**Kick-off: six-axis MIG welding cobot on a table cart**

Small fabrication shops can't find enough welders for short runs of brackets and frames. They want a collaborative arm that a welder teaches by hand, on a cart that is also the welding table and carries the whole welding set. We expect to sell 150 a year.

**Arm**
- Reach 1,300 mm. Payload 4 kg, including torch, hand controls and the arm's share of the hose.
- Tool speed 3 m/s between seams; repeatability ±0.1 mm.
- Tool face to ISO 9409-1-50-4-M6.
- Joints to IP54, against grinding dust and spatter. No welding current through the arm's bearings.
- It must hold its position when power fails or a stop button is hit.
- For big workpieces, two people lift the arm off the table without tools, hose and cable still made up: 35 kg at most.

**Cart**
- One clear working area of at least 900 x 700 mm, between 800 and 1,000 mm above the floor.
- Takes customers' system 16 clamps: 16 mm holes on a 100 mm grid.
- Carries a 350 A water-cooled MIG set and a 5 kg, 200 mm wire spool. The gas cylinder stands beside it.
- Runs from one 380 V, 32 A three-phase socket.
- Passes a 1.1 m gate and fits a lift platform 1.65 m long, arm parked over the table.
- 280 kg at most, complete, pushed by one person on a flat floor.

**Money and means**
- Made cost below €16,000, welding set included. Tooling for the whole product: €60,000.
- We are a steel fabrication and machining shop. Assembly is a two-person bench, so a joint must be built and tested there before it meets the arm, and be repairable without scrapping its motor.

**Design reasoning**

**What the brief asks of the joints**

The shoulder is the hard axis. With the arm straight out, estimated masses times distance give 1.7 × 0.31 (upper arm) + 3.8 × 0.625 (elbow) + 1.6 × 0.87 (forearm) + 3.9 × 1.22 (wrist) + 4 × 1.29 (load) = 14.2 kg·m, or 139 N·m. Harness, screws and hose holders bring my estimate to 143. With the load's centre 150 mm off the flange, I estimate 150 N·m at the shoulder and 13 N·m at the first wrist axis. The elbow needs about 60 N·m.

**1. Arm at the rear of the table.** The base stands 517 mm behind the table's centre. That leaves about 970 mm of clear table between the magnets and the push bar's uprights. A central base would leave about 500 mm at most at either end, which misses the 900 mm. The far table corners are 1,215 mm from the base axis, within reach.

**2. Links of 625 and 560 mm, with an offset wrist.** The flange centre gets to √(1,287.5² + 200.5²) = 1,303 mm from the base axis.

**3. Two joint sizes.** Base, shoulder and elbow share a 115 mm joint; the wrist uses a 78 mm joint three times. One size throughout would need fewer drawings, but three large joints at the wrist add about 7.5 kg at 1.2 m. That is 88 N·m more at the shoulder, which it can't give. Six sizes would triple the patterns and moulds that the tooling budget has to pay for.

**4. Hollow strain-wave reducers and frameless motors.** They leave a hole for the harness. Lasting torque is motor × ratio × 0.65, held to the reducer's limit:

| Axis | Needs | Has, lasting / peak |
|---|---|---|
| Shoulder | 150 N·m | 2.4 × 100 × 0.65 = 156, held to 151 / 203 |
| Base, elbow | about 60 (elbow) | 1.4 × 101 × 0.65 = 92, rated 90 / 170 |
| Wrist | 13 | 0.25 × 101 × 0.65 = 16, held to 14 / 36 |

The size 25 unit of the other large joints lasts at 140 N·m, too little for the shoulder. A flat size 32 cup unit fits the same 110 mm seat, so only reducer, motor stack and brake differ there.

**5. A joint that comes apart.** Reducer, bearing carrier and motor case form a cartridge, built on the bench and clamped to a ledge in the housing by one circle of screws. A notch in the ledge lets the motor's cores pass. Spring brakes hold 3.5 × 100 = 350 N·m at the shoulder, 1.2 × 101 = 121 N·m at base and elbow, and 0.2 × 101 = 20 N·m at the wrist. The shoulder's brake would load the other large reducers to 354 N·m, above their peak of 204, and 0.4 N·m would load the wrist's to 40, above 36. The weaker brakes slip first. One reader watches two encoder rings, for motor and output. With the hub's screws out and one set screw slackened, the output hub and wire tube draw out without breaking a bond.

**6. Cast links and housings.** Welded tube would need a separate elbow bend and end rings, each machined. Sand-cast A356 gives bend, taper and ends in one piece, from patterns that have yet to be priced. The links' walls are about 4 mm. At the upper arm's 89 mm waist, the shoulder brake's 350 N·m gives 350,000 × 44.5 / 967,000 = 16 MPa, where even untreated A356 yields only at about 80.

**7. Spigots, radial screws and elastic rings.** Each output hub enters the mouth of its neighbour. A radial pin clocks it and twelve M4 or six M3 screws hold it. At the shoulder the 4 mm pin can't take the brake's torque alone: 350 / 0.051 = 6.9 kN is about 550 MPa of shear in unhardened steel. The screws' share has to be worked out, and more or thicker pins drawn if it falls short. A rubber ring covers the screws. Gaskets under the caps and wipers at the turning seams are there for IP54; lip seals inside keep the reducers' grease out of the motors.

**8. Magnets and hand screws to hold, pins to locate.** Bolts through the table would need tools and access from below. Three switchable 250 kg magnets release by hand. Two 16 mm pins in reamed table holes 100 mm apart take the base axis's torque: 170 / 0.1 = 1.7 kN each at its peak. The tipping line through two magnet centres lies 175 mm from the third, so 350 N·m asks 2.0 kN of that magnet, against 2.45 kN nominal. That is too little to spare on a plate full of holes, so two M8 hand screws go down through ears of the base plate into threads in the table. Whichever edge of the magnets the base tips over, one screw lies at least 128 mm from it. Without any magnet it then takes at most 350 / 0.128 = 2.7 kN, which puts 2,700 × 21 / 320 = 177 MPa into its ear, below the steel's 235.

**9. A thin table with a thick edge.** A 20 mm plate would add nearly 70 kg and take the 265 kg cell past 280 kg. I use 10 mm plate with a 10 mm rim of flat bar. It stays bare and oiled to carry welding current. The frame is steel tube with 2 mm walls, 30 x 30 mm, or 30 x 40 mm for the outer bottom rails. On an uneven floor two diagonal castors may carry almost everything, about 130 kg each of their rated 150. That leaves 35 kg for coolant, scanners, clamps and workpiece, so the buyer must name the heaviest workpiece before the castors are settled.

**10. A grip between flange and torch.** The welder guides the arm by a 62 mm tube with nine keys. Four long bolts clamp it between two end pieces. A bracket puts the torch 100 mm off the flange axis. A 6 mm phenolic plate, insulating bushes and glass-epoxy dowels keep welding current out of the arm.

**11. Harness inside, torch hose outside.** A large joint's wire tube, with its 15 mm bore, takes the 5 mm harness, but not the 33 mm torch hose. That runs through two latched holders and a table collar open to the rear, so it lifts out sideways when the arm comes off. Motor power and 48 V control have separate cores; either stop button cuts both, and the brakes close.

**Bought:** welding source, cooler, feeder, controller, pendant, torch, castors, magnets, hand screws, reducers, motors, brakes, encoders, bearings and seals.

**Making, at 150 a year**
- Frame: sawn tube and laser-cut sheet, welded, then powder coated.
- Table: laser-cut plate; pin holes reamed, two holes tapped for the hand screws.
- Base plate: laser cut, arms bent down, magnet seats milled square.
- Housings, upper arm, forearm: sand cast with stock on the ends, milled, drilled in a jig, painted.
- Hubs, carriers, motor cases, shafts, foot, flange, grip parts: turned, with no pattern or mould to pay for.
- Caps: ABS, moulded with a straight pull. Seam rings: compression moulded.
- Torch bracket and clamp: milled. Key case: printed in PA12.

**Assembly and service**
1. Weld and coat the frame; fit castors.
2. Fit feeder, stop button, controller and spool; set source and cooler into their floor cups.
3. Screw down the table with its push bar.
4. Build each cartridge, slide it into its housing, then add hub, encoders and drive board. Test it on the bench.
5. Set the base on the table, turn in its two hand screws and build the arm upward, threading the harness.
6. Close the caps; fit grip, bracket, torch and hoses.
7. To reach a drive board for service, take out four cap screws.

**Check against the brief**
- Reach: met, 1,303 mm.
- Payload 4 kg: not yet shown, even with its centre within 150 mm of the flange, as the masses are estimates. The shoulder and the first wrist axis each have only 1 N·m of lasting torque spare. The parts must be weighed and both sums redone; an axis that falls short needs lighter links or a stronger drive. The fitted tool is lighter but reaches further out, so its balance is to be measured.
- Speed: 150°/s at full reach is 3.4 m/s. To be tested under load, since the motors run close to their no-load speed. A torch that fast can injure the welder, so safety scanners must watch all sides of the cart and slow the arm before anyone comes within reach; the safe speed is to be worked out and tested.
- Repeatability, IP54: to be tested, as are the ABS caps and rubber rings under hot spatter, which IP54 doesn't cover.
- Tool face: met, four M6 on a 50 mm circle, 31.5 mm pilot and 6 mm dowel hole.
- Insulation: met by layout; to be tested wet and dirty.
- Holding without power: the brakes meet it by these sums, 350 against 150 N·m at the shoulder, 121 against about 60 at the elbow and 20 against 13 at the wrist. The shoulder's spigot has yet to be shown to carry its load. The hold of the weaker brakes at elbow and wrist is to be tested.
- Arm off the table: to be weighed. I estimate 31 kg without the hose, which leaves 4 kg for the part of hose and cable that is lifted with it.
- Clear area: met, about 970 x 800 mm, 883 mm high. Hole grid: met, 8 x 12 holes of 16 mm, 100 mm apart. The customers' clamps are to be tried in the 10 mm plate, and one row of holes has a frame rail 30 mm below it.
- Welding set and spool: carried. Supply: met, 14 kVA is 21 A.
- Gate: met, 950 mm over the stop button and a castor pedal swung out. Lift: met, 1,480 mm from pedal to feeder.
- Mass: to be weighed. Parts, hoses and leads add up to about 265 kg by estimate, before coolant and scanners. One-person push: to be tested.
- Bench-built joints: met. Repair without scrapping the motor: met for drive board, encoders, brake body and brake disc; to be tested for the reducer, whose wave generator is bonded to the rotor shaft.
- Cost and tooling: not costed, so neither €16,000 nor €60,000 is shown; a priced parts list and quotes for the tooling are needed before release. Shared joints, sand patterns, straight-pull caps and a bought welding set serve them.

Weak spots, and what they need:
- The magnets' pull on a 10 mm plate full of holes will be below nominal and needs a pull test. The hand screws hold the base down even if the magnets let go, but nothing tells the controller whether they are turned in. Each needs a switch that keeps the arm still until it is.
- The shoulder's brake can load its reducer to about 350 N·m, above its peak of 233 N·m, so stops at speed need testing. A broken reducer would drop the arm. The shoulder keeps its brake all the same, as one that slips below 233 N·m would leave at most 233 − 150 = 83 N·m to stop a falling arm, so its reducer is specified for 350 N·m in emergency stops and must be bought to that figure.
- The weaker brakes make longer stops. At full reach and 150°/s I estimate 62 J in the arm and its base motor, so the base runs on for 62 / 121 = 0.51 rad, or 0.67 m at the tool; 354 N·m would stop it in 0.23 m. To stop a falling load, the elbow has 121 − 60 = 61 N·m left and the wrist 20 − 13 = 7 N·m. The stops of all axes are to be measured, and the safe speed and the scanners must allow for them.
- There are no hard stops. The controller alone keeps the arm off the table and the hose from winding up. A hand could be crushed there, even under a torch at work, so the arm needs safety-rated limits on position and force that cut the power as a stop button does. The brakes then lock, so there must also be a way to free a trapped hand without power.

Not yet in the model that follows, and all needed before its release:
- safety-rated limits on position and force, and the scanners
- the hand screws' switches
- a way to free a trapped hand without power

design.py (build123d, millimetres) builds the pieces and their assembly, and ends with product, the parts list, where each made piece names the folder of its shop programs. Its other words: bodies: what moves as one, the first standing still; joins: how the copies of a body hold; joints: a tree, each at 0 in the pose drawn; couples: gears, screws, belts and cables; cables: drawn only; order: each copy with the way it comes from, and how far; show: about six seconds of the product at work; yearly: how many are made in a year; spec: the ratings, loads, sizes and flows of such a product; drives: what moves each axis; tools: tool points with their payload. Part 1 of 5:

FILE: design.py
"""Six-axis MIG welding cobot, 1300 reach and 4 kg, on three switchable magnets on a table cart."""

import functools
import math
from dataclasses import dataclass

from build123d import *


# ---------------------------------------------------------------- cart
TABLE_W, TABLE_L, TABLE_TOP, TABLE_T = 800, 1260, 883, 10
RIM_T = 10  # a rim of flat bar under the plate gives the 20 deep edge
FIXTURE_HOLE, FIXTURE_PITCH, FIXTURE_COUNT = 16, 100, (8, 12)  # welding table system 16
TUBE, TUBE_WALL, TUBE_R, LOW_RAIL_H = 30, 2, 2.5, 40
SUPPORT_H, SIDE_SUPPORT_Y = 20, 205
FRAME_LOW = 149
RIM_LOW = TABLE_TOP - TABLE_T - RIM_T
FRAME_TOP = RIM_LOW - SUPPORT_H
FLOOR_TOP, FLOOR_T, TRAY_PLAY = FRAME_LOW + LOW_RAIL_H, 1.5, 0.5
FLOOR_LAP = 0.15  # the floor's edges lie in the round corners of the bottom rails, and are welded there
RAIL_LOW = FRAME_TOP - TUBE
POST_X, POST_Y = (TABLE_W - TUBE) / 2, (TABLE_L - TUBE) / 2
INNER_W, INNER_L = TABLE_W - 2 * TUBE, TABLE_L - 2 * TUBE
CORNER_POST_L, MID_POST_L = FRAME_TOP - FRAME_LOW, RAIL_LOW - FLOOR_TOP
MID_POST_Y, REAR_POST_X = (-140, 100), 210
FLOOR_RAIL_Y, TOP_CROSS_Y = (-420, -40, 300, 520), (MID_POST_Y[0], 400)
CASE_FOOT_D, CUP_BORE, CUP_D, CUP_T = 36, 37, 52, 5  # cups on the floor take two feet each of source and cooler
SLOT_L, SLOT_W, SLOT_FIRST, SLOT_PITCH, SLOT_COUNT = 30, 10, 72, 120, 5
POST_HOLE, POST_HOLE_Z = 5, (222, 372, 458, 528, 584)
CORNERS = [(-1, -1), (1, -1), (1, 1), (-1, 1)]
SUPPORTS = [(sx * POST_X, sy * POST_Y) for sx, sy in CORNERS] + [(0, -POST_Y), (0, POST_Y)] + [(sx * POST_X, sy * SIDE_SUPPORT_Y) for sx, sy in CORNERS]
TABLE_SCREW, TABLE_SCREW_L = 8, 35  # countersunk
BAR_D, BAR_L, BAR_RISE, BAR_OUT = 30, 516, 60, 35
UPRIGHT_X, UPRIGHT_W, UPRIGHT_T, UPRIGHT_SCREW_L, UPRIGHT_THREAD = 250, 22, 12, 30, 13
PLUG_D, PLUG_L, PLUG_END = 34, 10, 2
COLLAR_AT, COLLAR_HOLE, COLLAR_BORE, COLLAR_D, COLLAR_H, COLLAR_EAR = (350, 657), 40, 35, 50, 14, 60
COLLAR_MOUTH, EAR_SLOT = 30, 34  # both are open to the rear, so that the made-up torch hose is pressed in sideways
LUG_SCREW, LUG_SCREW_L, LUG_T, LUG_L, LUG_BARREL, LOCK_WASHER_T, BASE_LUG_AT = 5, 8, 0.8, 16, 5.4, 0.6, (-12, 30)  # protective earth
EARTH_AT = (150, -50)  # the fixture hole that takes the work lead
SHEET_T, SHEET_R = 1.5, 1.5
TRAY_X, TRAY_Y, TRAY_LOW, TRAY_SIDE_H, TRAY_HANGER_W = (43, 399), (-627, -138), 669, 70, 50
TRAY_WINDOW = (22, 116)
TRAY_HOLE, TRAY_HOLE_X, TRAY_HOLE_PITCH = 6, -400, (57.5, 44)
FRONT_X, FRONT_HOLE, FRONT_HOLE_PITCH, FRONT_SCREW_IN = (43, 369), 22, 80, 14
PANEL_X, PANEL_Z, PANEL_T = (195, 400), (250, 710), 2
CASTOR_X, CASTOR_Y, CASTOR_PLATE, CASTOR_BOLTS = 350, 575, (100, 110, 10), (60, 80)
CASTOR_H, CASTOR_TOP, CASTOR_T, CASTOR_RACE = FRAME_LOW - CASTOR_PLATE[2], (85, 100, 3), 2.5, (64, 20)
WHEEL_D, WHEEL_W, WHEEL_HUB, WHEEL_TRAIL, AXLE_D = 100, 32, 44, 38, 10
CASTOR_TURN = (75, 190, 80, 100)  # the way each wheel trails

# ---------------------------------------------------------------- welding and control equipment
SOURCE_AT, SOURCE_W, SOURCE_L, SOURCE_H, SOURCE_FEET = (-180, -535), 290, 645, 508, 22
SOURCE_NOSE, SOURCE_BEVEL, SOURCE_KNEE, SOURCE_LEAN = 75, 39, 310, 14
LOUVRE_Z, LOUVRE_PITCH, LOUVRE_COUNT = (105, 268), 27, 6
COOLER_AT, COOLER_W, COOLER_L, COOLER_H, COOLER_FEET = (146, -535), 300, 585, 296, 16
COOLER_NOSE, COOLER_BEVEL, COOLER_PORTS = 70, 48, ((35, 82), (82, 82))
BOTTLE_D, BOTTLE_AT, BOTTLE_Z = 76, (13, -41), (135, 266)
FILLER_AT, FILLER_D, FILLER_H = (105, 505), 50, 14
CONTROLLER_AT, CONTROLLER = (105, 235), (270, 200, 590)  # its width leaves the source's rear fan free
CONTROLLER_FEET = [(sx * 105, sy * 55 - 20) for sx, sy in CORNERS]
SPOOL_AT, SPOOL_Z, SPOOL, STAND_FOOT, STAND_T = (-60, 500), 130, (200, 55, 50.5), (120, 100, 12), 6  # D200 spool
STAND_FEET = [(-45, -20), (45, -20)]
FEEDER_AT, FEEDER, FEEDER_SCREWS = (300, 458), (170, 165, 206), (100, 150)
STRIP_AT, STRIP = (283, 345), (66, 215, 48)
STOP_Y, STOP_PANEL, STOP_BOX, STOP_SCREW_PITCH, STOP_FLOOR = -420, (68, 80, 3), (68, 68, 53), (40, 54), 5  # outside the left top rail, by the push bar
STOP_COLLAR, STOP_STEM, STOP_HEAD, STOP_TRAVEL = (30, 11), 18, (40, 19), 5
CARTON_AT, CARTON, PENDANT = (275, -345), (210, 230, 100), (150, 200, 26)

# ---------------------------------------------------------------- arm
BASE_AT, BASE_TURN, BASE_TOP = (0, 517), -36, TABLE_TOP + 52
# Magnets hold the base down, and so do two hand screws, which go through its ears into threads in the table
BASE_SCREW, BASE_SCREW_L, BASE_SCREW_R, BASE_SCREW_TURN, BASE_EAR_W = 8, 65, 92, (20, 240), 30
# Two pins in reamed fixture holes take J1's torque: 1.7 kN each at its peak of 170 N m
BASE_PIN_AT, BASE_PIN_L, BASE_PIN_IN, BASE_PIN_SEAT = [(side * FIXTURE_PITCH / 2, 5.5 * FIXTURE_PITCH) for side in (-1, 1)], 80, 16, FIXTURE_HOLE + 0.03
SHOULDER_Z, UPPER_ARM, FOREARM, FOREARM_OFFSET = 1098, 625, 560, 68
SWING, LEAN, FOREARM_RISE, WRIST_DIP, WRIST_ROLL, TOOL_TURN = -7, 16, 3.8, 3.5, 2.8, 167
SEAM_GAP, LEAD_IN, FIT, SPIGOT_PLAY, GLUE, STOCK = 0.5, 0.5, 0.04, 0.09, 0.05, 2
GASKET_T, GASKET_GAP, RING_STRETCH, RING_CROWN, DRAFT, BOARD_T, SPRING_T = 1.5, 1.2, 0.021, 0.6, 0.6, 1.6, 0.8
END_RELIEF, RUBBER_TIGHT, SHEET_SCREW, SHEET_PILOT = 0.06, 0.3, 2.9, 2.2
CLOSE_FIT, PIN_TIGHT, PIN_FREE, SLEEVE_T, DIAPHRAGM, WIPER_STEP = 0.02, 0.03, 0.02, 0.28, 0.3, (2, 1.5)
HUB_DOWEL, HUB_DOWEL_IN, RING_SCREW, RING_TRACK, RING_HUB = (3, 10), 4, (2, 4), 1.5, 3
CLEARANCE = {2.5: 2.9, 3: 3.4, 4: 4.5, 5: 5.5, 6: 6.6, 8: 9}
PITCH = {2: 0.4, 2.5: 0.45, 3: 0.5, 4: 0.7, 5: 0.8, 6: 1, 8: 1.25}
HEAD = {2.5: 4.5, 3: 5.5, 4: 7, 5: 8.5, 6: 10, 8: 13}  # ISO 4762
SUNK_HEAD, SUNK_BY = 2.24, 0.3  # ISO 10642: head over thread; how far it lies under a round face
HAT_RATIO, CUP_RATIO = 101, -100  # a hat is held and its rigid ring turns with the motor; the shoulder's cup turns against the motor, in a ring that is held
SHOULDER_CUP_D, SHOULDER_FLANGE_BORE, SHOULDER_RING_Z = 80, 40, 20  # the shoulder's flat unit of size 32 fits the seat of the others


@dataclass(frozen=True)
class JointSize:
    """One size of joint. z runs along its axis from the turning seam to the cap, x along the branch."""

    name: str
    d: float
    length: float
    branch_z: float
    branch_x: float  # the face of the mouth that takes the next link
    blend: float
    cap_depth: tuple  # away from the branch, and at it
    cap_edge: float
    cap_pcd: float
    cap_screw: tuple  # thread, length
    ring_w: float
    wall: float
    cap_wall: float
    ring_seat: float
    mouth: float
    spigot: float
    screw: float
    radial: tuple  # count, distance from the mouth's face, screw length
    hub_screws: tuple  # count, circle, length
    oring: tuple  # bore, cord
    reducer_d: float
    reducer_screws: tuple  # count, circle, length
    spline: tuple  # bore, outside, length
    rollers: tuple  # bore, race, from z, to z
    hat: tuple  # bore of the flexspline's flange, its rear face
    wave_end: float
    bearing: tuple  # bore, outside, width
    seal: tuple  # outside, width
    carrier_end: float
    ledge: tuple  # from z, to z
    case_d: float
    case_wall: tuple  # from z, to z
    motor: tuple  # outside, stator bore, rotor bore, bare rim, end winding
    stack_end: float
    shaft_bore: float
    flats: float
    brake: tuple  # outside, length, screw circle, screw length
    tube: tuple  # outside, wall
    tube_bearing: tuple  # bore, outside, width
    notch: tuple  # through the ledge, for the motor's cores: width, outer radius
    spacer: float
    board: tuple  # outside, centre hole, screw length
    ports: tuple  # the board's sockets: name, angle, and the radius at which the cores leave the plug
    drop_r: float  # where the harness goes down to the branch
    wires: tuple  # harness, one core of the motor's lead

    r = property(lambda j: j.d / 2)
    slope = property(lambda j: (j.cap_depth[0] - j.cap_depth[1]) / j.d)
    seam_z = property(lambda j: j.length - sum(j.cap_depth) / 2)
    small_screw = property(lambda j: j.cap_screw[0])
    front_bearing = property(lambda j: j.carrier_end + 2 - j.bearing[2])
    seal_z = property(lambda j: j.front_bearing - 1.5 - j.seal[1])
    brake_end = property(lambda j: j.case_wall[1] + j.brake[1])
    shaft_end = property(lambda j: j.brake_end + 0.5 + RING_HUB + RING_TRACK)
    pilot_z = property(lambda j: j.rollers[3] + 2 * DIAPHRAGM)
    collar_z = property(lambda j: j.screw + 1)
    board_z = property(lambda j: j.brake_end + 2 + j.spacer)
    board_top = property(lambda j: j.board_z + BOARD_T)
    tube_span = property(lambda j: (-j.spigot, j.shaft_end + RING_TRACK + RING_HUB))
    hub_floor = property(lambda j: -0.76 * j.oring[1])


LARGE = JointSize("Large", d=115, length=139.5, branch_z=69.5, branch_x=74.5, blend=8, cap_depth=(42, 12), cap_edge=3.5, cap_pcd=101, cap_screw=(3, 10), ring_w=13,
                  wall=4, cap_wall=2.4, ring_seat=111, mouth=102, spigot=10, screw=4, radial=(12, 6, 10), hub_screws=(16, 77, 16), oring=(66, 1.5),
                  reducer_d=110, reducer_screws=(12, 102, 40), spline=(63, 85, 10), rollers=(68, 93, 12, 31), hat=(90, 34), wave_end=14,
                  bearing=(30, 42, 7), seal=(40, 5), carrier_end=37, ledge=(42, 54), case_d=91, case_wall=(76, 86),
                  motor=(85, 63, 51, 2.2, 5.5), stack_end=69, shaft_bore=21, flats=28, brake=(80, 16, 70, 20), tube=(18, 1.5), tube_bearing=(17, 23, 4), notch=(12, 53),
                  spacer=10, board=(88, 22, 20), drop_r=54, wires=(5, 1.6),
                  ports=(("branch", 0, 36), ("tube", 52, 19), ("motor", 180, 42), ("brake", 243, 36), ("outlet", 270, 22), ("encoder", 298, 36)))
SMALL = JointSize("Small", d=78, length=108, branch_z=51.5, branch_x=51, blend=5, cap_depth=(38, 17), cap_edge=2.5, cap_pcd=67, cap_screw=(2.5, 8), ring_w=9,
                  wall=3.5, cap_wall=2, ring_seat=75, mouth=67, spigot=8, screw=3, radial=(6, 4.5, 8), hub_screws=(8, 44, 12), oring=(37, 1),
                  reducer_d=70, reducer_screws=(8, 64, 30), spline=(36, 50, 6.5), rollers=(39, 55, 8, 21.5), hat=(54, 23.5), wave_end=9,
                  bearing=(17, 26, 5), seal=(25, 4), carrier_end=26, ledge=(29.5, 39.5), case_d=55, case_wall=(47.5, 55.5),
                  motor=(50, 35, 26, 1.6, 4), stack_end=42, shaft_bore=12, flats=16, brake=(52, 13, 45, 16), tube=(10, 1.5), tube_bearing=(9, 14, 4.5), notch=(10, 34),
                  spacer=10, board=(57, 12, 20), drop_r=32, wires=(3.5, 1.2),
                  ports=(("branch", 45, 21.5), ("tube", 125, 21.5), ("motor", 180, 21.5), ("brake", 245, 21.5), ("outlet", 4.3, 22.5), ("encoder", 290, 21.5)))
# Sockets with their plugs in: along the radius, across, high. Those of a large joint lie flat under its cap
PLUGS = {"Large bus plug": (20.5, 16, 9), "Large outlet plug": (16.5, 10, 8.5), "Large motor plug": (23, 12, 5.5), "Small bus plug": (8.5, 10, 9.6), "Small motor plug": (5.5, 10, 17.6)}
# The larger holes that their pegs and pins take in the board: how far behind the plug's end, how far to either side, diameter
PLUG_HOLES = {"Large bus plug": (12.3, (-2.35, 2.35), 3), "Large outlet plug": (6, (-3.9, 3.9), 1.65), "Large motor plug": (21.3, (-3.5, 0, 3.5), 1.9)}
STACK_LONG, STACK_SHORT, STACK_WRIST, AIR_GAP = 23, 13, 8, 0.6

FOOT_D, FOOT_BAND, FOOT_FLARE_R = 145, 22, 160
FOOT_H = SHOULDER_Z - LARGE.branch_z - BASE_TOP
FOOT_PCD, FOOT_BOLT_ANGLES = 120, [a + b for a in (0, 120, 240) for b in (-18, 18)]
GLAND_THREAD, GLAND_Z, GLAND_FACE, GLAND_SPOT = 20, 18, 69, 28  # M20 x 1.5
BASE_T, BASE_R, BASE_ARM_W, BASE_REACH, BASE_SKIM, BASE_DROP, BASE_ARMS = 8, 12, 76, 90, 1, 42, (60, 180, 300)
MAGNET, MAGNET_END, MAGNET_COVER_H, MAGNET_SCREW_Y, MAGNET_SCREW_Z = (54, 96, 55), 8, 19, 27, 22
KNOB_L, KNOB_D, KNOB_Z, KNOB_STEM = 50, 20, 92, 14
LINK_L, LINK_END_R, LINK_WAIST_R, LINK_FLARE, LINK_WALL = UPPER_ARM - 2 * LARGE.branch_x, 57, 44.5, 135, 4
LINK_NECK_R, TIP_NECK_R = 43, 27  # inside the spigots
FOREARM_END = FOREARM - SMALL.branch_x
FOREARM_WALL, FOREARM_BEND_EXTRA = 4, 0.5
# forearm, round the bend: x and z of the inner edge, angle turned, diameter
FOREARM_BEND = [(57, STOCK, 0, 114), (57, -12, 1, 114), (57.6, -16.5, 12, 111), (59.6, -19.5, 26, 106), (63, -22, 42, 100), (68.5, -24, 58, 94), (77, -25.2, 72, 90), (92, -25.7, 83, 86)]
# and along the tube: x, diameter
FOREARM_TUBE = [(125, 83.5), (170, 81), (230, 77.5), (300, 74.5), (370, 72.5), (430, 72.5), (470, 74), (495, 76), (FOREARM_END + SMALL.spigot + STOCK, 78)]

# ---------------------------------------------------------------- tool: x toward the torch, z = 0 at the wrist's last seam
FLANGE_H, FLANGE_FLOOR = 40, 14
FLANGE_PCD, FLANGE_PILOT, FLANGE_RECESS, FLANGE_DOWEL = 50, 31.5, 4, 6  # ISO 9409-1-50-4-M6
SOCKET_TURN, SOCKET_Z, SOCKET_THREAD = 150, -19, 8  # M8 circular socket
GRIP_D, GRIP_WALL, GRIP_TOP_H, GRIP_L, GRIP_SPIGOT = 62, 2, 8, 122, 6
GRIP_PIN, GRIP_PIN_TURN, GRIP_SLOT = (3, 8), 270, GRIP_SPIGOT / 2 + 0.3  # a pin in each spigot clocks the tube
GRIP_SCREW_TURN, GRIP_SCREW_Z = 108, (-72, -120)
GRIP_RING_D, GRIP_RING_H, GRIP_BOLT_L, GRIP_BOLT_HOLE, GRIP_PLAY = 66, 20, 150, 6.2, 0.3
GRIP_Z = -FLANGE_H - GRIP_TOP_H - GRIP_L
BRACKET_Z = GRIP_Z - GRIP_RING_H
KEY_TURN, KEY_Z, KEY_CASE, KEY_FACE, KEY_WALL = 35, -112, (48, 88), 46, 2
KEY_D, KEY_PITCH, KEY_BOARD, KEY_BOARD_X, KEY_SCREW_Z, KEY_BOARD_SCREWS = 9, (14, 20), (42, 62), 34.6, 37, (34, 20)
LEAD_Z, LEAD_HOLE = -60, 8
BRACKET_W, BRACKET_BACK, BRACKET_T, BRACKET_LEG, BRACKET_DROP, BRACKET_R, BRACKET_SCREW_X, BRACKET_SINK = 40, -22, 20, (52, 66), 125, 8, 10, 6.5
INSULATOR_T, CLAMP_H, CLAMP_W, CLAMP_END, CLAMP_SLIT, CLAMP_SCREW_X, CLAMP_SCREW_PITCH, CLAMP_FIX_Y = 6, 38, 44, 125, 2, 118.5, 22, 12
CLAMP_X, CLAMP_Z = BRACKET_LEG[1] + INSULATOR_T, BRACKET_Z - BRACKET_DROP + CLAMP_H / 2
BUSH_HOLE, BUSH_FLANGE, BRACKET_DOWEL_X, DOWEL_L = 8, 1.5, 22, 16
DOWEL_TIGHT, DOWEL_FREE = FLANGE_DOWEL - PIN_TIGHT, FLANGE_DOWEL + 0.01
CLAMP_DOWEL, CLAMP_DOWEL_PITCH, INDEX_PIN, INDEX_R, INDEX_TURN = (5, 20), 20, (3, 5), 17.5, 135
TORCH_X, TORCH_D, TORCH_L, TORCH_SHANK = 100, 40, 110, 28
TORCH_BORE, CLAMP_SINK = TORCH_SHANK + 0.02, 8
NECK_D, NECK_STRAIGHT, NECK_R, NECK_BEND, NOZZLE_L = 22, 126, 110, 40, 88
NECK_THREAD, NECK_SEAT, NECK_STUB, NECK_FLAT = 18, 14, (12, 21), 4.5
HOSE_D = 33
ARM_BAND_Z, ARM_BAND_TURN, ARM_BAND_W, ARM_HOLDER_R = 317, 232, 24, 80
FORE_BAND_X, FORE_BAND_D, FORE_BAND_W, FORE_HOLDER_R, FORE_TAPER = 200, 79.2, 14, 94, 0.058
BAND_T, BAND_PAD, BAND_STUD = 0.7, 2, 8

UP = (Align.CENTER, Align.CENTER, Align.MIN)
DOWN = (Align.CENTER, Align.CENTER, Align.MAX)


# ================================================================ shared features
def corners(points):
    """A turned outline, (r, z, chamfer, radius of the arc that arrives), with its chamfers worked in: (r, z, radius)."""
    points = [(*p, 0, 0)[:4] for p in points]
    out = []
    for before, (r, z, c, arc), after in zip(points[-1:] + points, points, points[1:] + points[:1]):
        if c:
            out += [(r + c * (q[0] - r) / math.dist(q[:2], (r, z)), z + c * (q[1] - z) / math.dist(q[:2], (r, z)), 0) for q in (before, after)]
        else:
            out.append((r, z, arc))
    return out


def section(points, plane=Plane.XZ):
    way = corners(points)
    with BuildSketch(plane) as sketch:
        with BuildLine():
            for a, b in zip(way[-1:] + way, way):
                RadiusArc(a[:2], b[:2], b[2]) if b[2] else Line(a[:2], b[:2])
        make_face()
    return sketch.sketch


def ring(bore, outside, z0, z1, c=0):
    return [(bore / 2, z0, c), (outside / 2, z0, c), (outside / 2, z1, c), (bore / 2, z1, c)]


def turned(outline):
    with BuildPart() as part:
        revolve(section(outline), Axis.Z)
    return part.part


def tap_drill(m):
    return round(m - PITCH[m], 1) if m > 2.5 else 2.05


def tapped(m, depth):
    """A blind thread down from each current location, drilled three pitches deeper."""
    Cylinder(m / 2, depth, align=DOWN, mode=Mode.SUBTRACT)
    Cylinder(tap_drill(m) / 2, depth + 3 * PITCH[m], align=DOWN, mode=Mode.SUBTRACT)


def bore(d, depth):
    Cylinder(d / 2, depth, align=DOWN, mode=Mode.SUBTRACT)


def circle_of(count, pcd, z=0, start=0, flip=False):
    """Places on a bolt circle; flipped, their screws point up."""
    return [Rot(0, 0, start + 360 * k / count) * Pos(pcd / 2, 0, z) * Rot(180 * flip, 0, 0) for k in range(count)]


def radial(angle, r, z):
    """A place on a round face, its z pointing outward."""
    return Rot(0, 0, angle) * Pos(r, 0, z) * Rot(0, 90, 0)


def mouth_screws(j, d):
    """The radial screws of a mouth (face at z = 0, bore below it), on the diameter d."""
    count, z, _ = j.radial
    return [radial(180 / count + 360 * k / count - 15 * (count == 6), d / 2, -z) for k in range(count)]


def mouth_pin(j, d):
    """The radial pin that clocks a spigot in its mouth and takes the torque, on the diameter d."""
    return Rot(0, 0, -180 / j.radial[0]) * mouth_screws(j, d)[0]


def pin_slot(j):
    """The mouth's slot for that pin: width, depth."""
    return j.screw + PIN_FREE, j.radial[1] + j.screw / 2 + 0.3


def pin_depth(j):
    return j.radial[2] - (j.ring_seat - j.mouth) / 2 + 2


def mouth_cuts(j, at=Location(), play=0):
    """Machines a mouth: face, bore with its lead-in, seat for the seam ring, the pin's slot, countersunk radial holes."""
    out, deep = j.r + 6, j.spigot + 1
    cut = [(0, STOCK + 1), (out, STOCK + 1), (out, -j.ring_w), (j.ring_seat / 2, -j.ring_w), (j.ring_seat / 2, 0), ((j.mouth + play) / 2, 0, LEAD_IN), ((j.mouth + play) / 2, -deep), (0, -deep)]
    add(at * Rot(0, 0, 90) * turned(cut), mode=Mode.SUBTRACT)
    with Locations(at * Pos(0, 0, j.radial[1]) * mouth_pin(j, j.ring_seat + 1)):
        Box(2 * pin_slot(j)[1], pin_slot(j)[0], (j.ring_seat - j.mouth) / 2 + 1.5, align=DOWN, mode=Mode.SUBTRACT)
    with Locations([at * p for p in mouth_screws(j, j.ring_seat)]):
        sink = SUNK_HEAD * j.screw / 2 + 2 * SUNK_BY
        bore(CLEARANCE[j.screw], (j.ring_seat - j.mouth) / 2 + 1)
        with Locations((0, 0, SUNK_BY)):
            Cone(1, sink, sink - 1, align=DOWN, mode=Mode.SUBTRACT)


def branch(j):
    """The mouth of a housing's branch, its z pointing outward."""
    return Pos(j.branch_x, 0, j.branch_z) * Rot(0, 90, 0)


def seam(j, lift=0):
    """The sloping plane between housing and cap."""
    return Plane((0, 0, j.seam_z), x_dir=(1, 0, j.slope), z_dir=(-j.slope, 0, 1)).offset(lift)


def cap_screws(j, lift=0):
    """Where the four cap screws cross the seam, or so much above it."""
    return [Pos(p.position.X, p.position.Y, j.seam_z + j.slope * p.position.X + lift) for p in circle_of(4, j.cap_pcd, start=45)]


def ears(j, width, z):
    """Four tongues that reach in from the wall to the cap screws."""
    with BuildSketch(Plane.XY.offset(z)) as sketch:
        with PolarLocations(j.cap_pcd / 2 + width, 4, start_angle=45):
            SlotCenterToCenter(2 * width, width)
    return sketch.sketch


# ================================================================ joints: pieces that are made
@functools.cache
def housing_skin(j, stock=STOCK):
    """The outside of the casting, with stock on its three ends."""
    with BuildPart() as skin:
        with Locations((0, 0, SEAM_GAP - stock)):
            Cylinder(j.r, j.length + 10, rotation=(0, 0, 180), align=UP)
        with Locations(Pos(0, 0, j.branch_z) * Rot(0, 90, 0)):
            Cone(j.r - 3, j.r - 3 + 3 * (j.branch_x + stock) / (j.branch_x + STOCK), j.branch_x + stock, align=UP)
        fillet(skin.edges().filter_by(GeomType.BSPLINE), j.blend)
        split(bisect_by=seam(j, stock), keep=Keep.BOTTOM)
    return skin.part


@functools.cache
def housing_core(j, past=1):
    """The room inside the casting, running on past its three ends"""
    inside, front, neck = j.r - j.wall, j.reducer_d / 2 - STOCK, j.case_d / 2 - STOCK
    top = j.length - j.cap_depth[1] + STOCK + past
    with BuildPart() as core:
        with Locations(Pos(0, 0, j.branch_z) * Rot(0, 90, 0)):
            Cylinder(j.mouth / 2 - STOCK, j.branch_x + STOCK + past, align=UP)
        Cylinder(j.r, j.ledge[1], align=UP, mode=Mode.SUBTRACT)  # the reducer's seat runs on across the branch
        add(Rot(0, 0, 180) * turned([(0, -STOCK - past), (front, -STOCK - past), (front, j.ledge[0] - STOCK), (neck, j.ledge[0] - STOCK), (neck, j.ledge[1]), (inside, j.ledge[1]), (inside, top), (0, top)]))
        with BuildPart(mode=Mode.SUBTRACT):  # bosses for the cap screws
            extrude(ears(j, 3 * j.small_screw, j.ledge[1]), j.length)
            split(bisect_by=seam(j, -4 * j.small_screw), keep=Keep.TOP)
            split(bisect_by=seam(j, STOCK), keep=Keep.BOTTOM)
    return core.part


def make_housing(j):
    seat, neck = (j.reducer_d + FIT) / 2, j.case_d / 2 + 0.2
    with BuildPart() as housing:
        add(housing_skin(j))
        add(housing_core(j), mode=Mode.SUBTRACT)
        split(bisect_by=seam(j), keep=Keep.BOTTOM)
        revolve(section([(0, -5), (j.r + 1, -5), (j.r + 1, SEAM_GAP), (seat, SEAM_GAP, LEAD_IN), (seat, j.ledge[0]), (neck, j.ledge[0]), (neck, j.ledge[1] + 1), (0, j.ledge[1] + 1)]), Axis.Z, mode=Mode.SUBTRACT)
        with BuildSketch(Plane.XY.offset(j.ledge[0])):  # the motor's cores lie back along its case and pass here as it slides in
            with Locations((j.notch[0] - j.notch[1], 0)):
                SlotCenterToCenter(j.notch[0], j.notch[0])
        extrude(amount=j.ledge[1] - j.ledge[0], mode=Mode.SUBTRACT)
        mouth_cuts(j, branch(j))
        with Locations(reducer_screws(j, j.ledge[0])):
            bore(j.screw, j.ledge[1] - j.ledge[0])
        with Locations(cap_screws(j, 1)):
            tapped(j.small_screw, j.cap_screw[1] - 1.5)
    return housing.part


def reducer_screws(j, z):
    return circle_of(*j.reducer_screws[:2], z, start=180 / j.reducer_screws[0], flip=True)


def hub_screws(j, z):
    return circle_of(*j.hub_screws[:2], z, start=180 / j.hub_screws[0], flip=True)


def brake_screws(j, z):
    return circle_of(3, j.brake[2], z, start=30)


def board_screws(j, z):
    return circle_of(3, j.brake[2], z, start=90)


def hub_dowel(j, z):
    return circle_of(1, j.hub_screws[1], z, start=90, flip=True)[0]


def port(j, name):
    """On the board, under the place where the cores leave a plug; x points outward."""
    angle, r = next(p[1:] for p in j.ports if p[0] == name)
    return Rot(0, 0, angle) * Pos(r, 0, j.board_top)


def plug_name(j, name):
    return f"{j.name} {'bus' if name in ('tube', 'branch') else name} plug"


def plug_place(j, name):
    """A plug that lies flat sends its cores along its x: inward if they go down the wire tube."""
    return port(j, name) * Rot(0, 0, 180 * (j is LARGE and name in ("tube", "outlet")))


def cap_floor(j):
    """The floor of a cap screw's well, above the seam."""
    return GASKET_GAP + j.small_screw


@functools.cache
def cap_room(j):
    """The inside of the cap, round the four wells."""
    low = j.length - j.cap_depth[0] - 5
    with BuildPart() as room:
        with BuildSketch(Plane.XY.offset(low)):
            Circle(j.r - j.cap_wall)
        extrude(amount=j.length - j.cap_wall - low, taper=DRAFT)
        fillet(room.edges().sort_by(Axis.Z)[-1], j.cap_edge - j.cap_wall + 0.5)
        extrude(ears(j, HEAD[j.small_screw] + 3.5, low), j.length - low, taper=-DRAFT, mode=Mode.SUBTRACT)
    return room.part


def make_cap(j):
    low = j.length - j.cap_depth[0]
    with BuildPart() as cap:
        with BuildSketch(Plane.XY.offset(low)):
            Circle(j.r)
        extrude(amount=j.cap_depth[0], taper=DRAFT)
        fillet(cap.edges().sort_by(Axis.Z)[-1], j.cap_edge)
        add(cap_room(j), mode=Mode.SUBTRACT)
        split(bisect_by=seam(j, GASKET_GAP), keep=Keep.TOP)
        with BuildPart():  # four feet stand on the housing and leave the gasket squeezed by a fifth
            with Locations(cap_screws(j, cap_floor(j) - 1)):
                Cone(j.small_screw - 0.1, j.small_screw, cap_floor(j) + 1, align=DOWN)
            split(bisect_by=seam(j), keep=Keep.TOP)
        with Locations(cap_screws(j, cap_floor(j))):
            well = HEAD[j.small_screw] / 2 + 0.15
            Cone(well, well + j.cap_depth[0] * math.tan(math.radians(DRAFT)), j.cap_depth[0], align=UP, mode=Mode.SUBTRACT)
            bore(CLEARANCE[j.small_screw], 2 * cap_floor(j))
    return cap.part


def make_gasket(j):
    """Lies flat in the sloping seam, so it is a little longer than wide"""
    longer, spots = j.d * (math.hypot(1, j.slope) - 1), [seam(j).to_local_coords(p.position) for p in cap_screws(j)]
    with BuildPart() as gasket:
        with BuildSketch():
            SlotCenterToCenter(longer, j.d - 1)
            with BuildSketch(mode=Mode.SUBTRACT):
                SlotCenterToCenter(longer, j.d - 7.5)
                with Locations([(p.X, p.Y) for p in spots]):
                    Circle(j.small_screw + 2, mode=Mode.SUBTRACT)
            with Locations([(p.X, p.Y) for p in spots]):
                Circle(j.small_screw + 0.3, mode=Mode.SUBTRACT)
        extrude(amount=GASKET_T)
    return gasket.part


def make_seam_ring(j):
    """A crowned elastic band over the radial screws, drawn as moulded, 2 per cent smaller than its seat."""
    inside, low = j.ring_seat * (1 - RING_STRETCH) / 2, -j.ring_w
    crown = (j.ring_w**2 / 4 + RING_CROWN**2) / (2 * RING_CROWN)
    return turned([(inside, low), (j.r - 0.2, low), (j.r - 0.2, 0, 0, -crown), (inside, 0)])


def hub_outline(j):
    """Output hub: spigot for the next mouth, collar with the wiper's step, pilot round the rigid ring, O-ring step, seat of the wire tube"""
    spigot, collar, pilot, tube = (j.mouth - SPIGOT_PLAY) / 2, j.reducer_d / 2 - 0.5, (j.spline[1] + FIT) / 2, (j.tube_bearing[0] + GLUE - CLOSE_FIT) / 2
    step, wiper, low = j.oring[0] / 2 + j.oring[1] + 0.05, collar - WIPER_STEP[0], WIPER_STEP[1]
    return [(tube, -j.spigot, 0.3), (spigot, -j.spigot, LEAD_IN), (spigot, 0), (collar, 0), (collar, low, 0.3), (wiper, low), (wiper, j.collar_z, 0.3), (pilot, j.collar_z, LEAD_IN), (pilot, 0),
            (step, 0), (step, j.hub_floor), (tube, j.hub_floor, 0.3)]


def spigot_thread(j):
    return j.radial[2] + SUNK_BY - (j.ring_seat - j.mouth) / 2 + 1.2


def make_hub(j):
    with BuildPart() as hub:
        revolve(section(hub_outline(j)), Axis.Z)
        with Locations(hub_screws(j, -j.spigot)):
            bore(CLEARANCE[j.screw], j.spigot)
        with Locations(mouth_screws(j, j.mouth)):
            tapped(j.screw, spigot_thread(j))
        with Locations(mouth_pin(j, j.mouth)):
            bore(j.screw - PIN_TIGHT, pin_depth(j))
        with Locations(hub_dowel(j, -j.spigot)):
            bore(HUB_DOWEL[0] - PIN_TIGHT, j.spigot)
    return hub.part


def tube_outline(j):
    """Wire tube: it turns with the output, bonded in the hub and borne in the rotor shaft's rear end, and carries the output encoder's ring"""
    inside, seat, (front, end), rear = j.tube[0] / 2 - j.tube[1], (j.tube_bearing[0] - CLOSE_FIT) / 2, j.tube_span, j.shaft_end - j.tube_bearing[2] - 0.5
    return [(inside, front), (seat, front, 0.3), (seat, j.hub_floor), (j.tube[0] / 2, j.hub_floor), (j.tube[0] / 2, rear), (seat, rear), (seat, end, 0.3), (inside, end)]


def make_wire_tube(j):
    return turned(tube_outline(j))


def make_tube_bush(j):
    inside = j.tube[0] / 2 - j.tube[1]
    return turned([(inside - 0.8, -5, 0.3), (inside + 0.05, -5, 0.3), (inside + 0.05, 0), (inside + 1, 0), (inside + 1, 1), (inside - 0.8, 1, 0.8)])


def make_felt_ring(j):
    """Holds the grease back at the rotor shaft's front end; the tube's sealed bearing shuts its rear end"""
    return turned(ring(j.tube[0] + 0.2, 1.2 * j.shaft_bore, j.hub_floor, j.hub_floor + math.ceil(2.2 * (1 - j.hub_floor)) / 2))


def carrier_outline(j):
    """Bearing carrier: holds the lip seal and the front bearing inside the flexspline's hat"""
    seal, seat, lip, boss = j.seal[0] / 2, (j.bearing[1] + 0.02) / 2, j.bearing[1] / 2 - 0.3 * j.bearing[2], j.bearing[1] / 2 + 3
    hat, flange, pilot, rear = (j.hat[0] - CLOSE_FIT) / 2, j.reducer_d / 2 - 0.2, (j.motor[0] + GLUE - CLOSE_FIT) / 2, j.carrier_end + 2
    return [(seal, j.seal_z, LEAD_IN), (boss, j.seal_z, LEAD_IN), (boss, j.pilot_z), (hat, j.pilot_z, 0.3), (hat, j.hat[1]), (flange, j.hat[1], 0.3), (flange, j.carrier_end, 0.3),
            (pilot, j.carrier_end), (pilot, rear, LEAD_IN), (seat, rear, LEAD_IN), (seat, j.front_bearing), (lip, j.front_bearing), (lip, j.seal_z + j.seal[1]), (seal, j.seal_z + j.seal[1])]


def make_carrier(j):
    with BuildPart() as carrier:
        revolve(section(carrier_outline(j)), Axis.Z)
        with Locations(reducer_screws(j, j.hat[1])):
            bore(CLEARANCE[j.screw], j.carrier_end - j.hat[1])
    return carrier.part


def case_outline(j):
    """Motor case: flange, stator seat with its shoulder, rear wall with the floating bearing's seat"""
    stator, clear, seat = (j.motor[0] + GLUE) / 2, j.motor[0] / 2 - j.motor[3] + 1, (j.bearing[1] + 0.02) / 2
    flange, lip, floor = j.reducer_d / 2 - 0.2, j.bearing[0] / 2 + 2, j.case_wall[0] + j.bearing[2] + SPRING_T
    return [(stator, j.carrier_end, LEAD_IN), (flange, j.carrier_end, 0.3), (flange, j.ledge[0], 0.8), (j.case_d / 2, j.ledge[0]), (j.case_d / 2, j.case_wall[1], LEAD_IN), (lip, j.case_wall[1]),
            (lip, floor), (seat, floor), (seat, j.case_wall[0], LEAD_IN), (clear, j.case_wall[0]), (clear, j.stack_end), (stator, j.stack_end)]


def lead_hole(j):
    """Where the motor's leads leave the case, and the hole's size."""
    return radial(180, j.case_d / 2, (j.stack_end + j.case_wall[0]) / 2), j.case_wall[0] - j.stack_end - 0.5


def make_motor_case(j):
    with BuildPart() as case:
        revolve(section(case_outline(j)), Axis.Z)
        with Locations(reducer_screws(j, j.carrier_end)):
            bore(CLEARANCE[j.screw], j.ledge[0] - j.carrier_end)
        with Locations(brake_screws(j, j.case_wall[1])):
            bore(j.small_screw, j.case_wall[1] - j.case_wall[0])
        with Locations(lead_hole(j)[0]):
            bore(lead_hole(j)[1], 6)
    return case.part


def make_lead_bush(j):
    """Lines the hole of the motor's leads"""
    return turned(ring(3 * j.wires[1] + 0.3, lead_hole(j)[1] + RUBBER_TIGHT, (j.motor[0] - j.case_d) / 2 - j.motor[3] + 1, -0.2))


def shaft_outline(j):
    """Rotor shaft: bearing journals, rotor seat and its collar, seat of the wire tube's bearing. Both ends are relieved, so the bearings slide over them"""
    journal, shoulder, seat, hollow = (j.bearing[0] + 0.01) / 2, j.bearing[0] / 2 + 1.5, (j.motor[2] - 0.03) / 2, j.shaft_bore / 2
    front, stop, rear, end = j.carrier_end + 2, j.stack_end + 2, j.case_wall[0] + j.bearing[2], (j.bearing[0] - END_RELIEF) / 2
    socket, floor = (j.tube_bearing[1] - 0.01) / 2, j.shaft_end - j.tube_bearing[2]
    return [(hollow, 1), (end, 1, LEAD_IN), (end, j.front_bearing - 1), (journal, j.front_bearing), (journal, front), (shoulder, front), (shoulder, front + 3), (seat, front + 3, LEAD_IN), (seat, stop),
            (seat + 2, stop), (seat + 2, stop + 2), (shoulder, stop + 2), (shoulder, j.case_wall[0]), (journal, j.case_wall[0]), (journal, rear), (end, rear + 1), (end, j.shaft_end, LEAD_IN),
            (socket, j.shaft_end, 0.3), (socket, floor), (hollow, floor)]


def shaft_flats(j):
    """The two lengths with flats: under the wave generator, and under the brake's hub and the encoder ring."""
    return (1, j.wave_end), (j.case_wall[1] + 1, j.shaft_end)


def make_rotor_shaft(j):
    with BuildPart() as shaft:
        revolve(section(shaft_outline(j)), Axis.Z)
        for z0, z1 in shaft_flats(j):
            with Locations([(0, side * (j.flats / 2 + 2), z0) for side in (-1, 1)]):
                Box(j.bearing[0], 4, z1 - z0, align=UP, mode=Mode.SUBTRACT)
    return shaft.part


def board_outline(j):
    with BuildSketch() as outline:
        Circle(j.board[0] / 2)
        Circle(j.board[1] / 2, mode=Mode.SUBTRACT)
        with Locations([(p.position.X, p.position.Y) for p in board_screws(j, 0)]):
            Circle(j.small_screw / 2 + 0.1, mode=Mode.SUBTRACT)
    return outline.sketch


def make_drive_board(j):
    """Servo drive, 48 V: controller, three half bridges, brake output, bus and a fused outlet"""
    with BuildPart() as board:
        extrude(board_outline(j), BOARD_T)
        for name, *_ in j.ports:
            if plug_name(j, name) in PLUG_HOLES:
                behind, sides, d = PLUG_HOLES[plug_name(j, name)]
                with Locations([plug_place(j, name) * Pos(-behind, y, -j.board_z) for y in sides]):
                    bore(d, BOARD_T)
    return board.part


# ================================================================ joints: units that are bought
def flatted_bore(j, z0, z1):
    """The bore with two flats that a part takes to sit on the rotor shaft."""
    with BuildSketch(Plane.XY.offset(z0)) as hole:
        Circle((j.bearing[0] - END_RELIEF + CLOSE_FIT) / 2)
        Rectangle(j.d, j.flats + GLUE, mode=Mode.INTERSECT)
    extrude(hole.sketch, z1 - z0, mode=Mode.SUBTRACT)


def output_holes(j):
    """The threads and the dowel hole in the face that takes the hub."""
    with Locations(hub_screws(j, 0)):
        bore(j.screw, j.spline[2] - 1)
    with Locations(hub_dowel(j, 0)):
        bore(HUB_DOWEL[0] + PIN_FREE, HUB_DOWEL_IN + 1)


def make_circular_spline(j):
    with BuildPart() as spline:
        revolve(section(ring(*j.spline[:2], 0, j.spline[2], 0.4)), Axis.Z)
        output_holes(j)
    return spline.part


def roller_track(j, r, end):
    """The V in which the crossed rollers run, midway to the bearing's rear end."""
    z, half = (j.rollers[2] + end) / 2, j.screw * 0.5
    return [(r, z - half), (r + half, z), (r, z + half)]


def make_output_inner_ring(j):
    hole, race, _, end = j.rollers
    return turned([(hole / 2, j.spline[2]), (race / 2, j.spline[2]), *roller_track(j, race / 2, end), (race / 2, end - 0.7), (hole / 2, end - 0.7)])


def make_output_outer_ring(j, z1):
    race, z0 = j.rollers[1] / 2 + 0.05, j.rollers[2]
    with BuildPart() as outer:
        revolve(section([(race, z1), (j.reducer_d / 2, z1, 0.3), (j.reducer_d / 2, z0, 0.3), (race, z0), *roller_track(j, race, z1)]), Axis.Z)
        with Locations(reducer_screws(j, z0)):
            bore(CLEARANCE[j.screw], z1 - z0)
    return outer.part


def make_flexspline(j):
    out, front = j.spline[0] / 2 - 0.05, j.rollers[3]
    with BuildPart() as hat:
        revolve(section([(out - 0.6, 1), (out, 1), (out, front), (j.reducer_d / 2, front), (j.reducer_d / 2, j.hat[1], LEAD_IN), (j.hat[0] / 2, j.hat[1], 0.1), (j.hat[0] / 2, front + DIAPHRAGM), (out - 0.6, front + DIAPHRAGM)]), Axis.Z)
        with Locations(reducer_screws(j, front)):
            bore(CLEARANCE[j.screw], j.hat[1] - front)
    return hat.part


def make_wave_generator(j):
    out, hub = j.spline[0] / 2 - 0.7, j.bearing[0] / 2 + 3
    with BuildPart() as wave:
        revolve(section([(0, 1), (out, 1, 0.3), (out, j.spline[2], 0.3), (hub, j.spline[2]), (hub, j.wave_end), (0, j.wave_end)]), Axis.Z)
        flatted_bore(j, 1, j.wave_end)
    return wave.part


def make_shoulder_inner_ring():
    """The output flange, which carries the cup."""
    j, hole, race, room = LARGE, SHOULDER_FLANGE_BORE / 2, LARGE.rollers[1] / 2, SHOULDER_CUP_D / 2 + 1
    with BuildPart() as flange:
        revolve(section([(hole, 0), (j.spline[1] / 2, 0, 0.4), (j.spline[1] / 2, j.spline[2]), (race, j.spline[2]), *roller_track(j, race, SHOULDER_RING_Z),
                         (race, SHOULDER_RING_Z - 0.7), (room, SHOULDER_RING_Z - 0.7), (room, j.spline[2]), (hole, j.spline[2])]), Axis.Z)
        output_holes(j)
    return flange.part


def make_shoulder_flexspline():
    hole, out, z, end = SHOULDER_FLANGE_BORE / 2, SHOULDER_CUP_D / 2 - 0.05, LARGE.spline[2], LARGE.rollers[3]
    return turned([(hole, z), (hole + 7, z), (hole + 7, z + 1), (out, z + 1), (out, end), (out - 0.6, end), (out - 0.6, z + 1.5), (hole, z + 1.5)])


def make_shoulder_spline():
    j, teeth = LARGE, SHOULDER_CUP_D / 2
    with BuildPart() as spline:
        revolve(section([(teeth, SHOULDER_RING_Z), (j.reducer_d / 2, SHOULDER_RING_Z, 0.3), (j.reducer_d / 2, j.hat[1], LEAD_IN), (j.hat[0] / 2, j.hat[1], 0.1),
                         (j.hat[0] / 2, j.pilot_z - DIAPHRAGM), (teeth, j.pilot_z - DIAPHRAGM)]), Axis.Z)
        with Locations(reducer_screws(j, SHOULDER_RING_Z)):
            bore(CLEARANCE[j.screw], j.hat[1] - SHOULDER_RING_Z)
    return spline.part


def make_shoulder_wave_generator():
    """Dished, to reach round the bearing carrier's boss."""
    j, out, z = LARGE, SHOULDER_CUP_D / 2 - 0.7, SHOULDER_RING_Z + 2
    hub, room = j.bearing[0] / 2 + 3, j.bearing[1] / 2 + 5
    with BuildPart() as wave:
        revolve(section([(0, 1), (hub, 1), (hub, j.wave_end - 2), (room + 3, z), (out, z, 0.3), (out, z + 8, 0.3), (room, z + 8), (room, z + 1), (hub - 1, j.wave_end), (0, j.wave_end)]), Axis.Z)
        flatted_bore(j, 1, j.wave_end)
    return wave.part


def make_stator(j, stack):
    with BuildPart() as stator:
        revolve(section(ring(j.motor[1], j.motor[0], j.stack_end - stack, j.stack_end, 0.3)), Axis.Z)
        with Locations(circle_of(18, j.motor[1], j.stack_end)):
            Box(2.4, 1.2, stack, align=DOWN, mode=Mode.SUBTRACT)  # slot mouths
    return stator.part


def make_end_winding(j):
    """The potted coil ends on one face of the stator."""
    inner, outer, tall = j.motor[1] / 2 + 1.3, j.motor[0] / 2 - j.motor[3], j.motor[4]
    return turned([(inner, 0), (outer, 0), (outer, tall, 0.3 * tall), (inner, tall, 0.3 * tall)])


def make_rotor(j, stack):
    return turned(ring(j.motor[2], j.motor[1] - 2 * AIR_GAP, j.stack_end - stack - 2, j.stack_end + 2, 0.4))


def ball_track(width, r):
    return [(r, 0.3 * width), (r, 0.7 * width, 0, -0.22 * width)]


def make_bearing_inner(d, outside, width):
    r = (d + outside) / 4 - 0.5
    return turned([(d / 2, 0, 0.3), (r, 0), *ball_track(width, r), (r, width), (d / 2, width, 0.3)])


def make_bearing_outer(d, outside, width):
    r = (d + outside) / 4 - 0.45
    return turned([(outside / 2, 0, 0.3), (r, 0), *ball_track(width, r), (r, width), (outside / 2, width, 0.3)])


def make_wave_spring(j):
    return turned(ring(0.84 * j.bearing[1], j.bearing[1] - 0.6, 0, SPRING_T))


def make_seal_sleeve(j):
    """The lip seal's track: hard, and ground without lead."""
    inside = j.bearing[0] - END_RELIEF - CLOSE_FIT
    return turned(ring(inside, inside + 2 * SLEEVE_T, j.seal_z - 2, j.front_bearing - 1))


def make_wiper(j):
    """Drawn as it sits, stretched on the hub's step; its lip wipes the housing's bore and keeps dust from the output bearing"""
    step, low, lip = j.reducer_d / 2 - 0.5 - WIPER_STEP[0], WIPER_STEP[1], (j.reducer_d + RUBBER_TIGHT) / 2
    return turned([(step - 0.1, low), (step + 1.2, low), (step + 1.2, j.collar_z - 1.2), (lip, low + 0.4), (lip, low + 1), (step + 1.2, j.collar_z), (step - 0.1, j.collar_z)])


def make_lip_seal(j):
    shaft, out, width = j.bearing[0] / 2 + SLEEVE_T, (j.seal[0] + RUBBER_TIGHT) / 2, j.seal[1]
    return turned([(out - 1.2, 0), (out, 0), (out, width, 0.4), (shaft + 1, width), (shaft - 0.25, 1.2), (shaft + 1.2, 0.6), (shaft + 2, width - 1.2), (out - 1.2, width - 1.2)])


def make_oring(j):
    with BuildPart() as oring:
        Torus(sum(j.oring) / 2, j.oring[1] / 2)
    return oring.part


def make_brake_body(j):
    """Back plate, armature and coil round the disc's room; drawn released."""
    hole, room, z = j.bearing[0] / 2 + 4, j.brake[2] / 2 - 4, j.case_wall[1]
    with BuildPart() as body:
        revolve(section([(hole, z), (j.brake[0] / 2, z), (j.brake[0] / 2, j.brake_end, LEAD_IN), (hole, j.brake_end), (hole, z + 5.1), (room, z + 5.1), (room, z + 1.9), (hole, z + 1.9)]), Axis.Z)
        with Locations(brake_screws(j, j.brake_end)):
            bore(CLEARANCE[j.small_screw], j.brake[1])
            bore(HEAD[j.small_screw] + 0.5, j.small_screw + 0.2)
        with Locations(board_screws(j, j.brake_end)):
            bore(j.small_screw, 8)
    return body.part


def brake_square(j, z, play=0):
    """The hub's square with its corners turned off."""
    with BuildSketch(Plane.XY.offset(z)) as square:
        Circle(j.bearing[0] / 2 + 3.5 + play)
        Rectangle(j.bearing[0] + 4 + play, j.bearing[0] + 4 + play, mode=Mode.INTERSECT)
    return square.sketch


def make_brake_hub(j):
    """Stops at the end of the shaft's flats."""
    z0, z1 = shaft_flats(j)[1][0], j.brake_end + 0.5
    with BuildPart() as hub:
        extrude(brake_square(j, z0), z1 - z0)
        flatted_bore(j, z0, z1)
    return hub.part


def make_brake_disc(j):
    """Slides on the hub, so the armature presses it against the back plate and both faces brake."""
    z = j.case_wall[1] + 2
    with BuildPart() as disc:
        with Locations((0, 0, z)):
            Cylinder(j.brake[2] / 2 - 4.5, 3, align=UP)
        extrude(brake_square(j, z, 0.06), 3, mode=Mode.SUBTRACT)
    return disc.part


def encoder_r(j):
    return j.bearing[0] / 2 + 4.5

def ring_screw(j, which):
    """The head of an encoder ring's set screw, whose point bears on the shaft's flat or on the wire tube."""
    if which == "motor":
        return radial(90, j.flats / 2 + RING_SCREW[1], j.shaft_end - RING_TRACK - RING_HUB / 2)
    return radial(180, (j.tube_bearing[0] - CLOSE_FIT) / 2 + RING_SCREW[1], j.tube_span[1] - RING_HUB / 2 + 0.3)


def make_motor_encoder_ring(j):
    """Stops on the brake's hub."""
    z0, z1, hub = j.brake_end + 0.5, j.shaft_end, j.flats / 2 + RING_SCREW[1]
    with BuildPart() as disc:
        revolve(section([(0, z0), (hub, z0), (hub, z0 + RING_HUB), (encoder_r(j), z0 + RING_HUB), (encoder_r(j), z1), (0, z1)]), Axis.Z)
        flatted_bore(j, z0, z1)
        with Locations(ring_screw(j, "motor")):
            bore(RING_SCREW[0], RING_SCREW[1] + 1)
    return disc.part


def make_output_encoder_ring(j):
    """Its lip stops on the wire tube's end."""
    z, end, seat, lip = j.shaft_end + 0.5, j.tube_span[1], j.tube_bearing[0] / 2, j.tube[0] / 2 - j.tube[1] + 0.1
    hub = seat - CLOSE_FIT / 2 + RING_SCREW[1]
    with BuildPart() as disc:
        revolve(section([(seat, z, 0.3), (encoder_r(j), z), (encoder_r(j), z + RING_TRACK), (hub, z + RING_TRACK), (hub, end + 0.5), (lip, end + 0.5), (lip, end), (seat, end)]), Axis.Z)
        with Locations(ring_screw(j, "output")):
            bore(RING_SCREW[0], RING_SCREW[1] + 0.4)
    return disc.part


def make_encoder_reader(j):
    """A ring of circuit board with two heads that read both rims from opposite sides, so that run-out cancels."""
    with BuildPart() as reader:
        revolve(section(ring(2 * encoder_r(j) + 2, j.brake[0], j.brake_end, j.brake_end + 2)), Axis.Z)
        with Locations(circle_of(2, 2 * encoder_r(j) + 0.6, j.brake_end + 1)):
            Box(7, 12, 6.5, align=(Align.MIN, Align.CENTER, Align.MIN))
        with Locations(board_screws(j, j.brake_end + 2)):
            bore(CLEARANCE[j.small_screw], 2)
    return reader.part


def make_plug(name):
    """A keyed socket with its plug latched in. The cores leave a flat one at x = 0 and an upright one on top."""
    long, wide, high = PLUGS[name]
    flat = long > wide
    with BuildPart() as plug:
        Box(long, wide, high, align=(Align.MAX if flat else Align.CENTER, Align.CENTER, Align.MIN))
        with Locations((-long / 3, 0, high) if flat else (long / 2, 0, 0.6 * high)):
            Box(*((long / 2, 3.5, 2.6) if flat else (2.6, 3.5, 0.6 * high)))  # latch
    return plug.part


def make_spacer(j):
    return turned(ring(j.small_screw + 0.2, 2 * j.small_screw, 0, j.spacer))


# ================================================================ links
def foot_outline():
    """The foot, its mouth's face at z = 0."""
    j, low = LARGE, -FOOT_H
    return [(j.mouth / 2 - 2, low, LEAD_IN), (FOOT_D / 2, low, 1), (FOOT_D / 2, low + FOOT_BAND), (j.r, -j.ring_w, 0, FOOT_FLARE_R), (j.ring_seat / 2, -j.ring_w), (j.ring_seat / 2, 0),
            (j.mouth / 2, 0, LEAD_IN), (j.mouth / 2, -j.spigot - 1), (j.mouth / 2 - 2, -j.spigot - 1)]


FOOT_BOLTS = [Rot(0, 0, a) * Pos(FOOT_PCD / 2, 0, -FOOT_H) * Rot(180, 0, 0) for a in FOOT_BOLT_ANGLES]
BASE_PINS = [Rot(0, 0, -BASE_TURN) * Pos(x - BASE_AT[0], y - BASE_AT[1], 0) for x, y in BASE_PIN_AT]
BASE_SCREWS = [Rot(0, 0, a) * Pos(BASE_SCREW_R, 0, 0) for a in BASE_SCREW_TURN]
FOOT_PINS = [Pos(0, 0, -FOOT_H) * p * Rot(180, 0, 0) for p in BASE_PINS]
GLAND_PLACE = radial(0, GLAND_FACE, GLAND_Z - FOOT_H)


def make_foot():
    with BuildPart() as foot:
        revolve(section(foot_outline()), Axis.Z)
        mouth_cuts(LARGE)
        with Locations(FOOT_BOLTS):
            tapped(8, 16)
        with Locations(FOOT_PINS):
            bore(FIXTURE_HOLE + PIN_FREE, BASE_PIN_IN + 1)
        with Locations(GLAND_PLACE):
            Cylinder(GLAND_SPOT / 2, 10, align=UP, mode=Mode.SUBTRACT)
            bore(GLAND_THREAD, 25)
    return foot.part


def link_side(inset):
    """The upper arm's flank from end to end, so far in from its skin."""
    end, waist = LINK_END_R - inset, LINK_WAIST_R - inset
    arc = (LINK_FLARE**2 + (end - waist) ** 2) / (2 * (end - waist))
    return [(end, 0), (waist, LINK_FLARE, 0, arc), (waist, LINK_L - LINK_FLARE), (end, LINK_L, 0, arc)]


def link_core(past):
    """The room inside the upper arm"""
    end, waist, start = LINK_END_R - LINK_WALL - 2, LINK_WAIST_R - LINK_WALL, 12
    arc = ((LINK_FLARE - start) ** 2 + (end - waist) ** 2) / (2 * (end - waist))
    return [(0, -past), (LINK_NECK_R, -past), (LINK_NECK_R, 0), (end, start), (waist, LINK_FLARE, 0, arc), (waist, LINK_L - LINK_FLARE), (end, LINK_L - start, 0, arc), (LINK_NECK_R, LINK_L), (LINK_NECK_R, LINK_L + past), (0, LINK_L + past)]


LINK_ENDS = [Location(), Pos(0, 0, LINK_L) * Rot(180, 0, 0)]


def make_upper_arm():
    j, spigot = LARGE, (LARGE.mouth - SPIGOT_PLAY) / 2
    with BuildPart() as link:
        revolve(section([(0, -j.spigot), (spigot, -j.spigot, LEAD_IN), (spigot, 0), *link_side(0), (spigot, LINK_L), (spigot, LINK_L + j.spigot, LEAD_IN), (0, LINK_L + j.spigot)]), Axis.Z)
        revolve(section(link_core(j.spigot + 1)), Axis.Z, mode=Mode.SUBTRACT)
        with Locations([end * p for end in LINK_ENDS for p in mouth_screws(j, j.mouth)]):
            bore(j.screw, 9)
        with Locations([end * mouth_pin(j, j.mouth) for end in LINK_ENDS]):
            bore(j.screw - PIN_TIGHT, 9)
    return link.part


def forearm_sections(wall):
    """Circles round the bend and along the tube; with a wall, those of the room inside, which narrows under mouth and spigot."""
    out = []
    for x, z, angle, d in FOREARM_BEND:
        across = Vector(-math.cos(math.radians(angle)), 0, -math.sin(math.radians(angle)))
        r = min(d / 2 - wall - FOREARM_BEND_EXTRA, LARGE.mouth / 2 - STOCK) if wall else d / 2
        out.append((Vector(x, 0, z) + across * d / 2, across.cross(Vector(0, 1, 0)), r))
    out += [(Vector(x, 0, -FOREARM_OFFSET), Vector(1, 0, 0), d / 2 - wall) for x, d in FOREARM_TUBE]
    if wall:
        out[-4:] = [(*out[-4][:2], TIP_NECK_R + 4.8), (*out[-3][:2], TIP_NECK_R + 4), (*out[-2][:2], TIP_NECK_R + 2.3), (out[-1][0] + Vector(1, 0, 0), out[-1][1], TIP_NECK_R)]
        out[0] = (out[0][0] + Vector(0, 0, 1), *out[0][1:])
    wires = []
    for at, way, r in out:
        rim = [at + way.cross(Vector(0, 1, 0)) * r * math.cos(k * math.pi / 4) + Vector(0, r * math.sin(k * math.pi / 4), 0) for k in range(9)]
        wires.append(Wire([Edge.make_three_point_arc(*rim[k : k + 3]) for k in (0, 2, 4, 6)]))
    return wires


@functools.cache
def forearm_body(wall=0):
    return Solid.make_loft(forearm_sections(wall))


FOREARM_TIP = Pos(FOREARM_END, 0, -FOREARM_OFFSET) * Rot(0, -90, 0)  # the mouth of J4


def make_forearm():
    j, spigot = SMALL, (SMALL.mouth - SPIGOT_PLAY) / 2
    with BuildPart() as link:
        add(forearm_body())
        add(forearm_body(FOREARM_WALL), mode=Mode.SUBTRACT)
        mouth_cuts(LARGE, play=FIT)
        add(FOREARM_TIP * turned([(0, -j.spigot), (spigot, -j.spigot, LEAD_IN), (spigot, 0), (j.d, 0), (j.d, -2 * j.spigot), (0, -2 * j.spigot)]), mode=Mode.SUBTRACT)
        with Locations([FOREARM_TIP * p for p in mouth_screws(j, j.mouth)]):
            bore(j.screw, 9)
        with Locations(FOREARM_TIP * mouth_pin(j, j.mouth)):
            bore(j.screw - PIN_TIGHT, 9)
    return link.part


BASE_BEND = BASE_REACH + BASE_SKIM - BASE_R - BASE_T  # the disc's radius, where the arms begin to turn down
MAGNET_PLACES = [Rot(0, 0, a) * Pos(BASE_REACH, 0, TABLE_TOP - BASE_TOP) for a in BASE_ARMS]
MAGNET_SCREWS = [Pos(0, side * MAGNET_SCREW_Y, MAGNET_SCREW_Z) * Rot(0, 90, 0) for side in (-1, 1)]
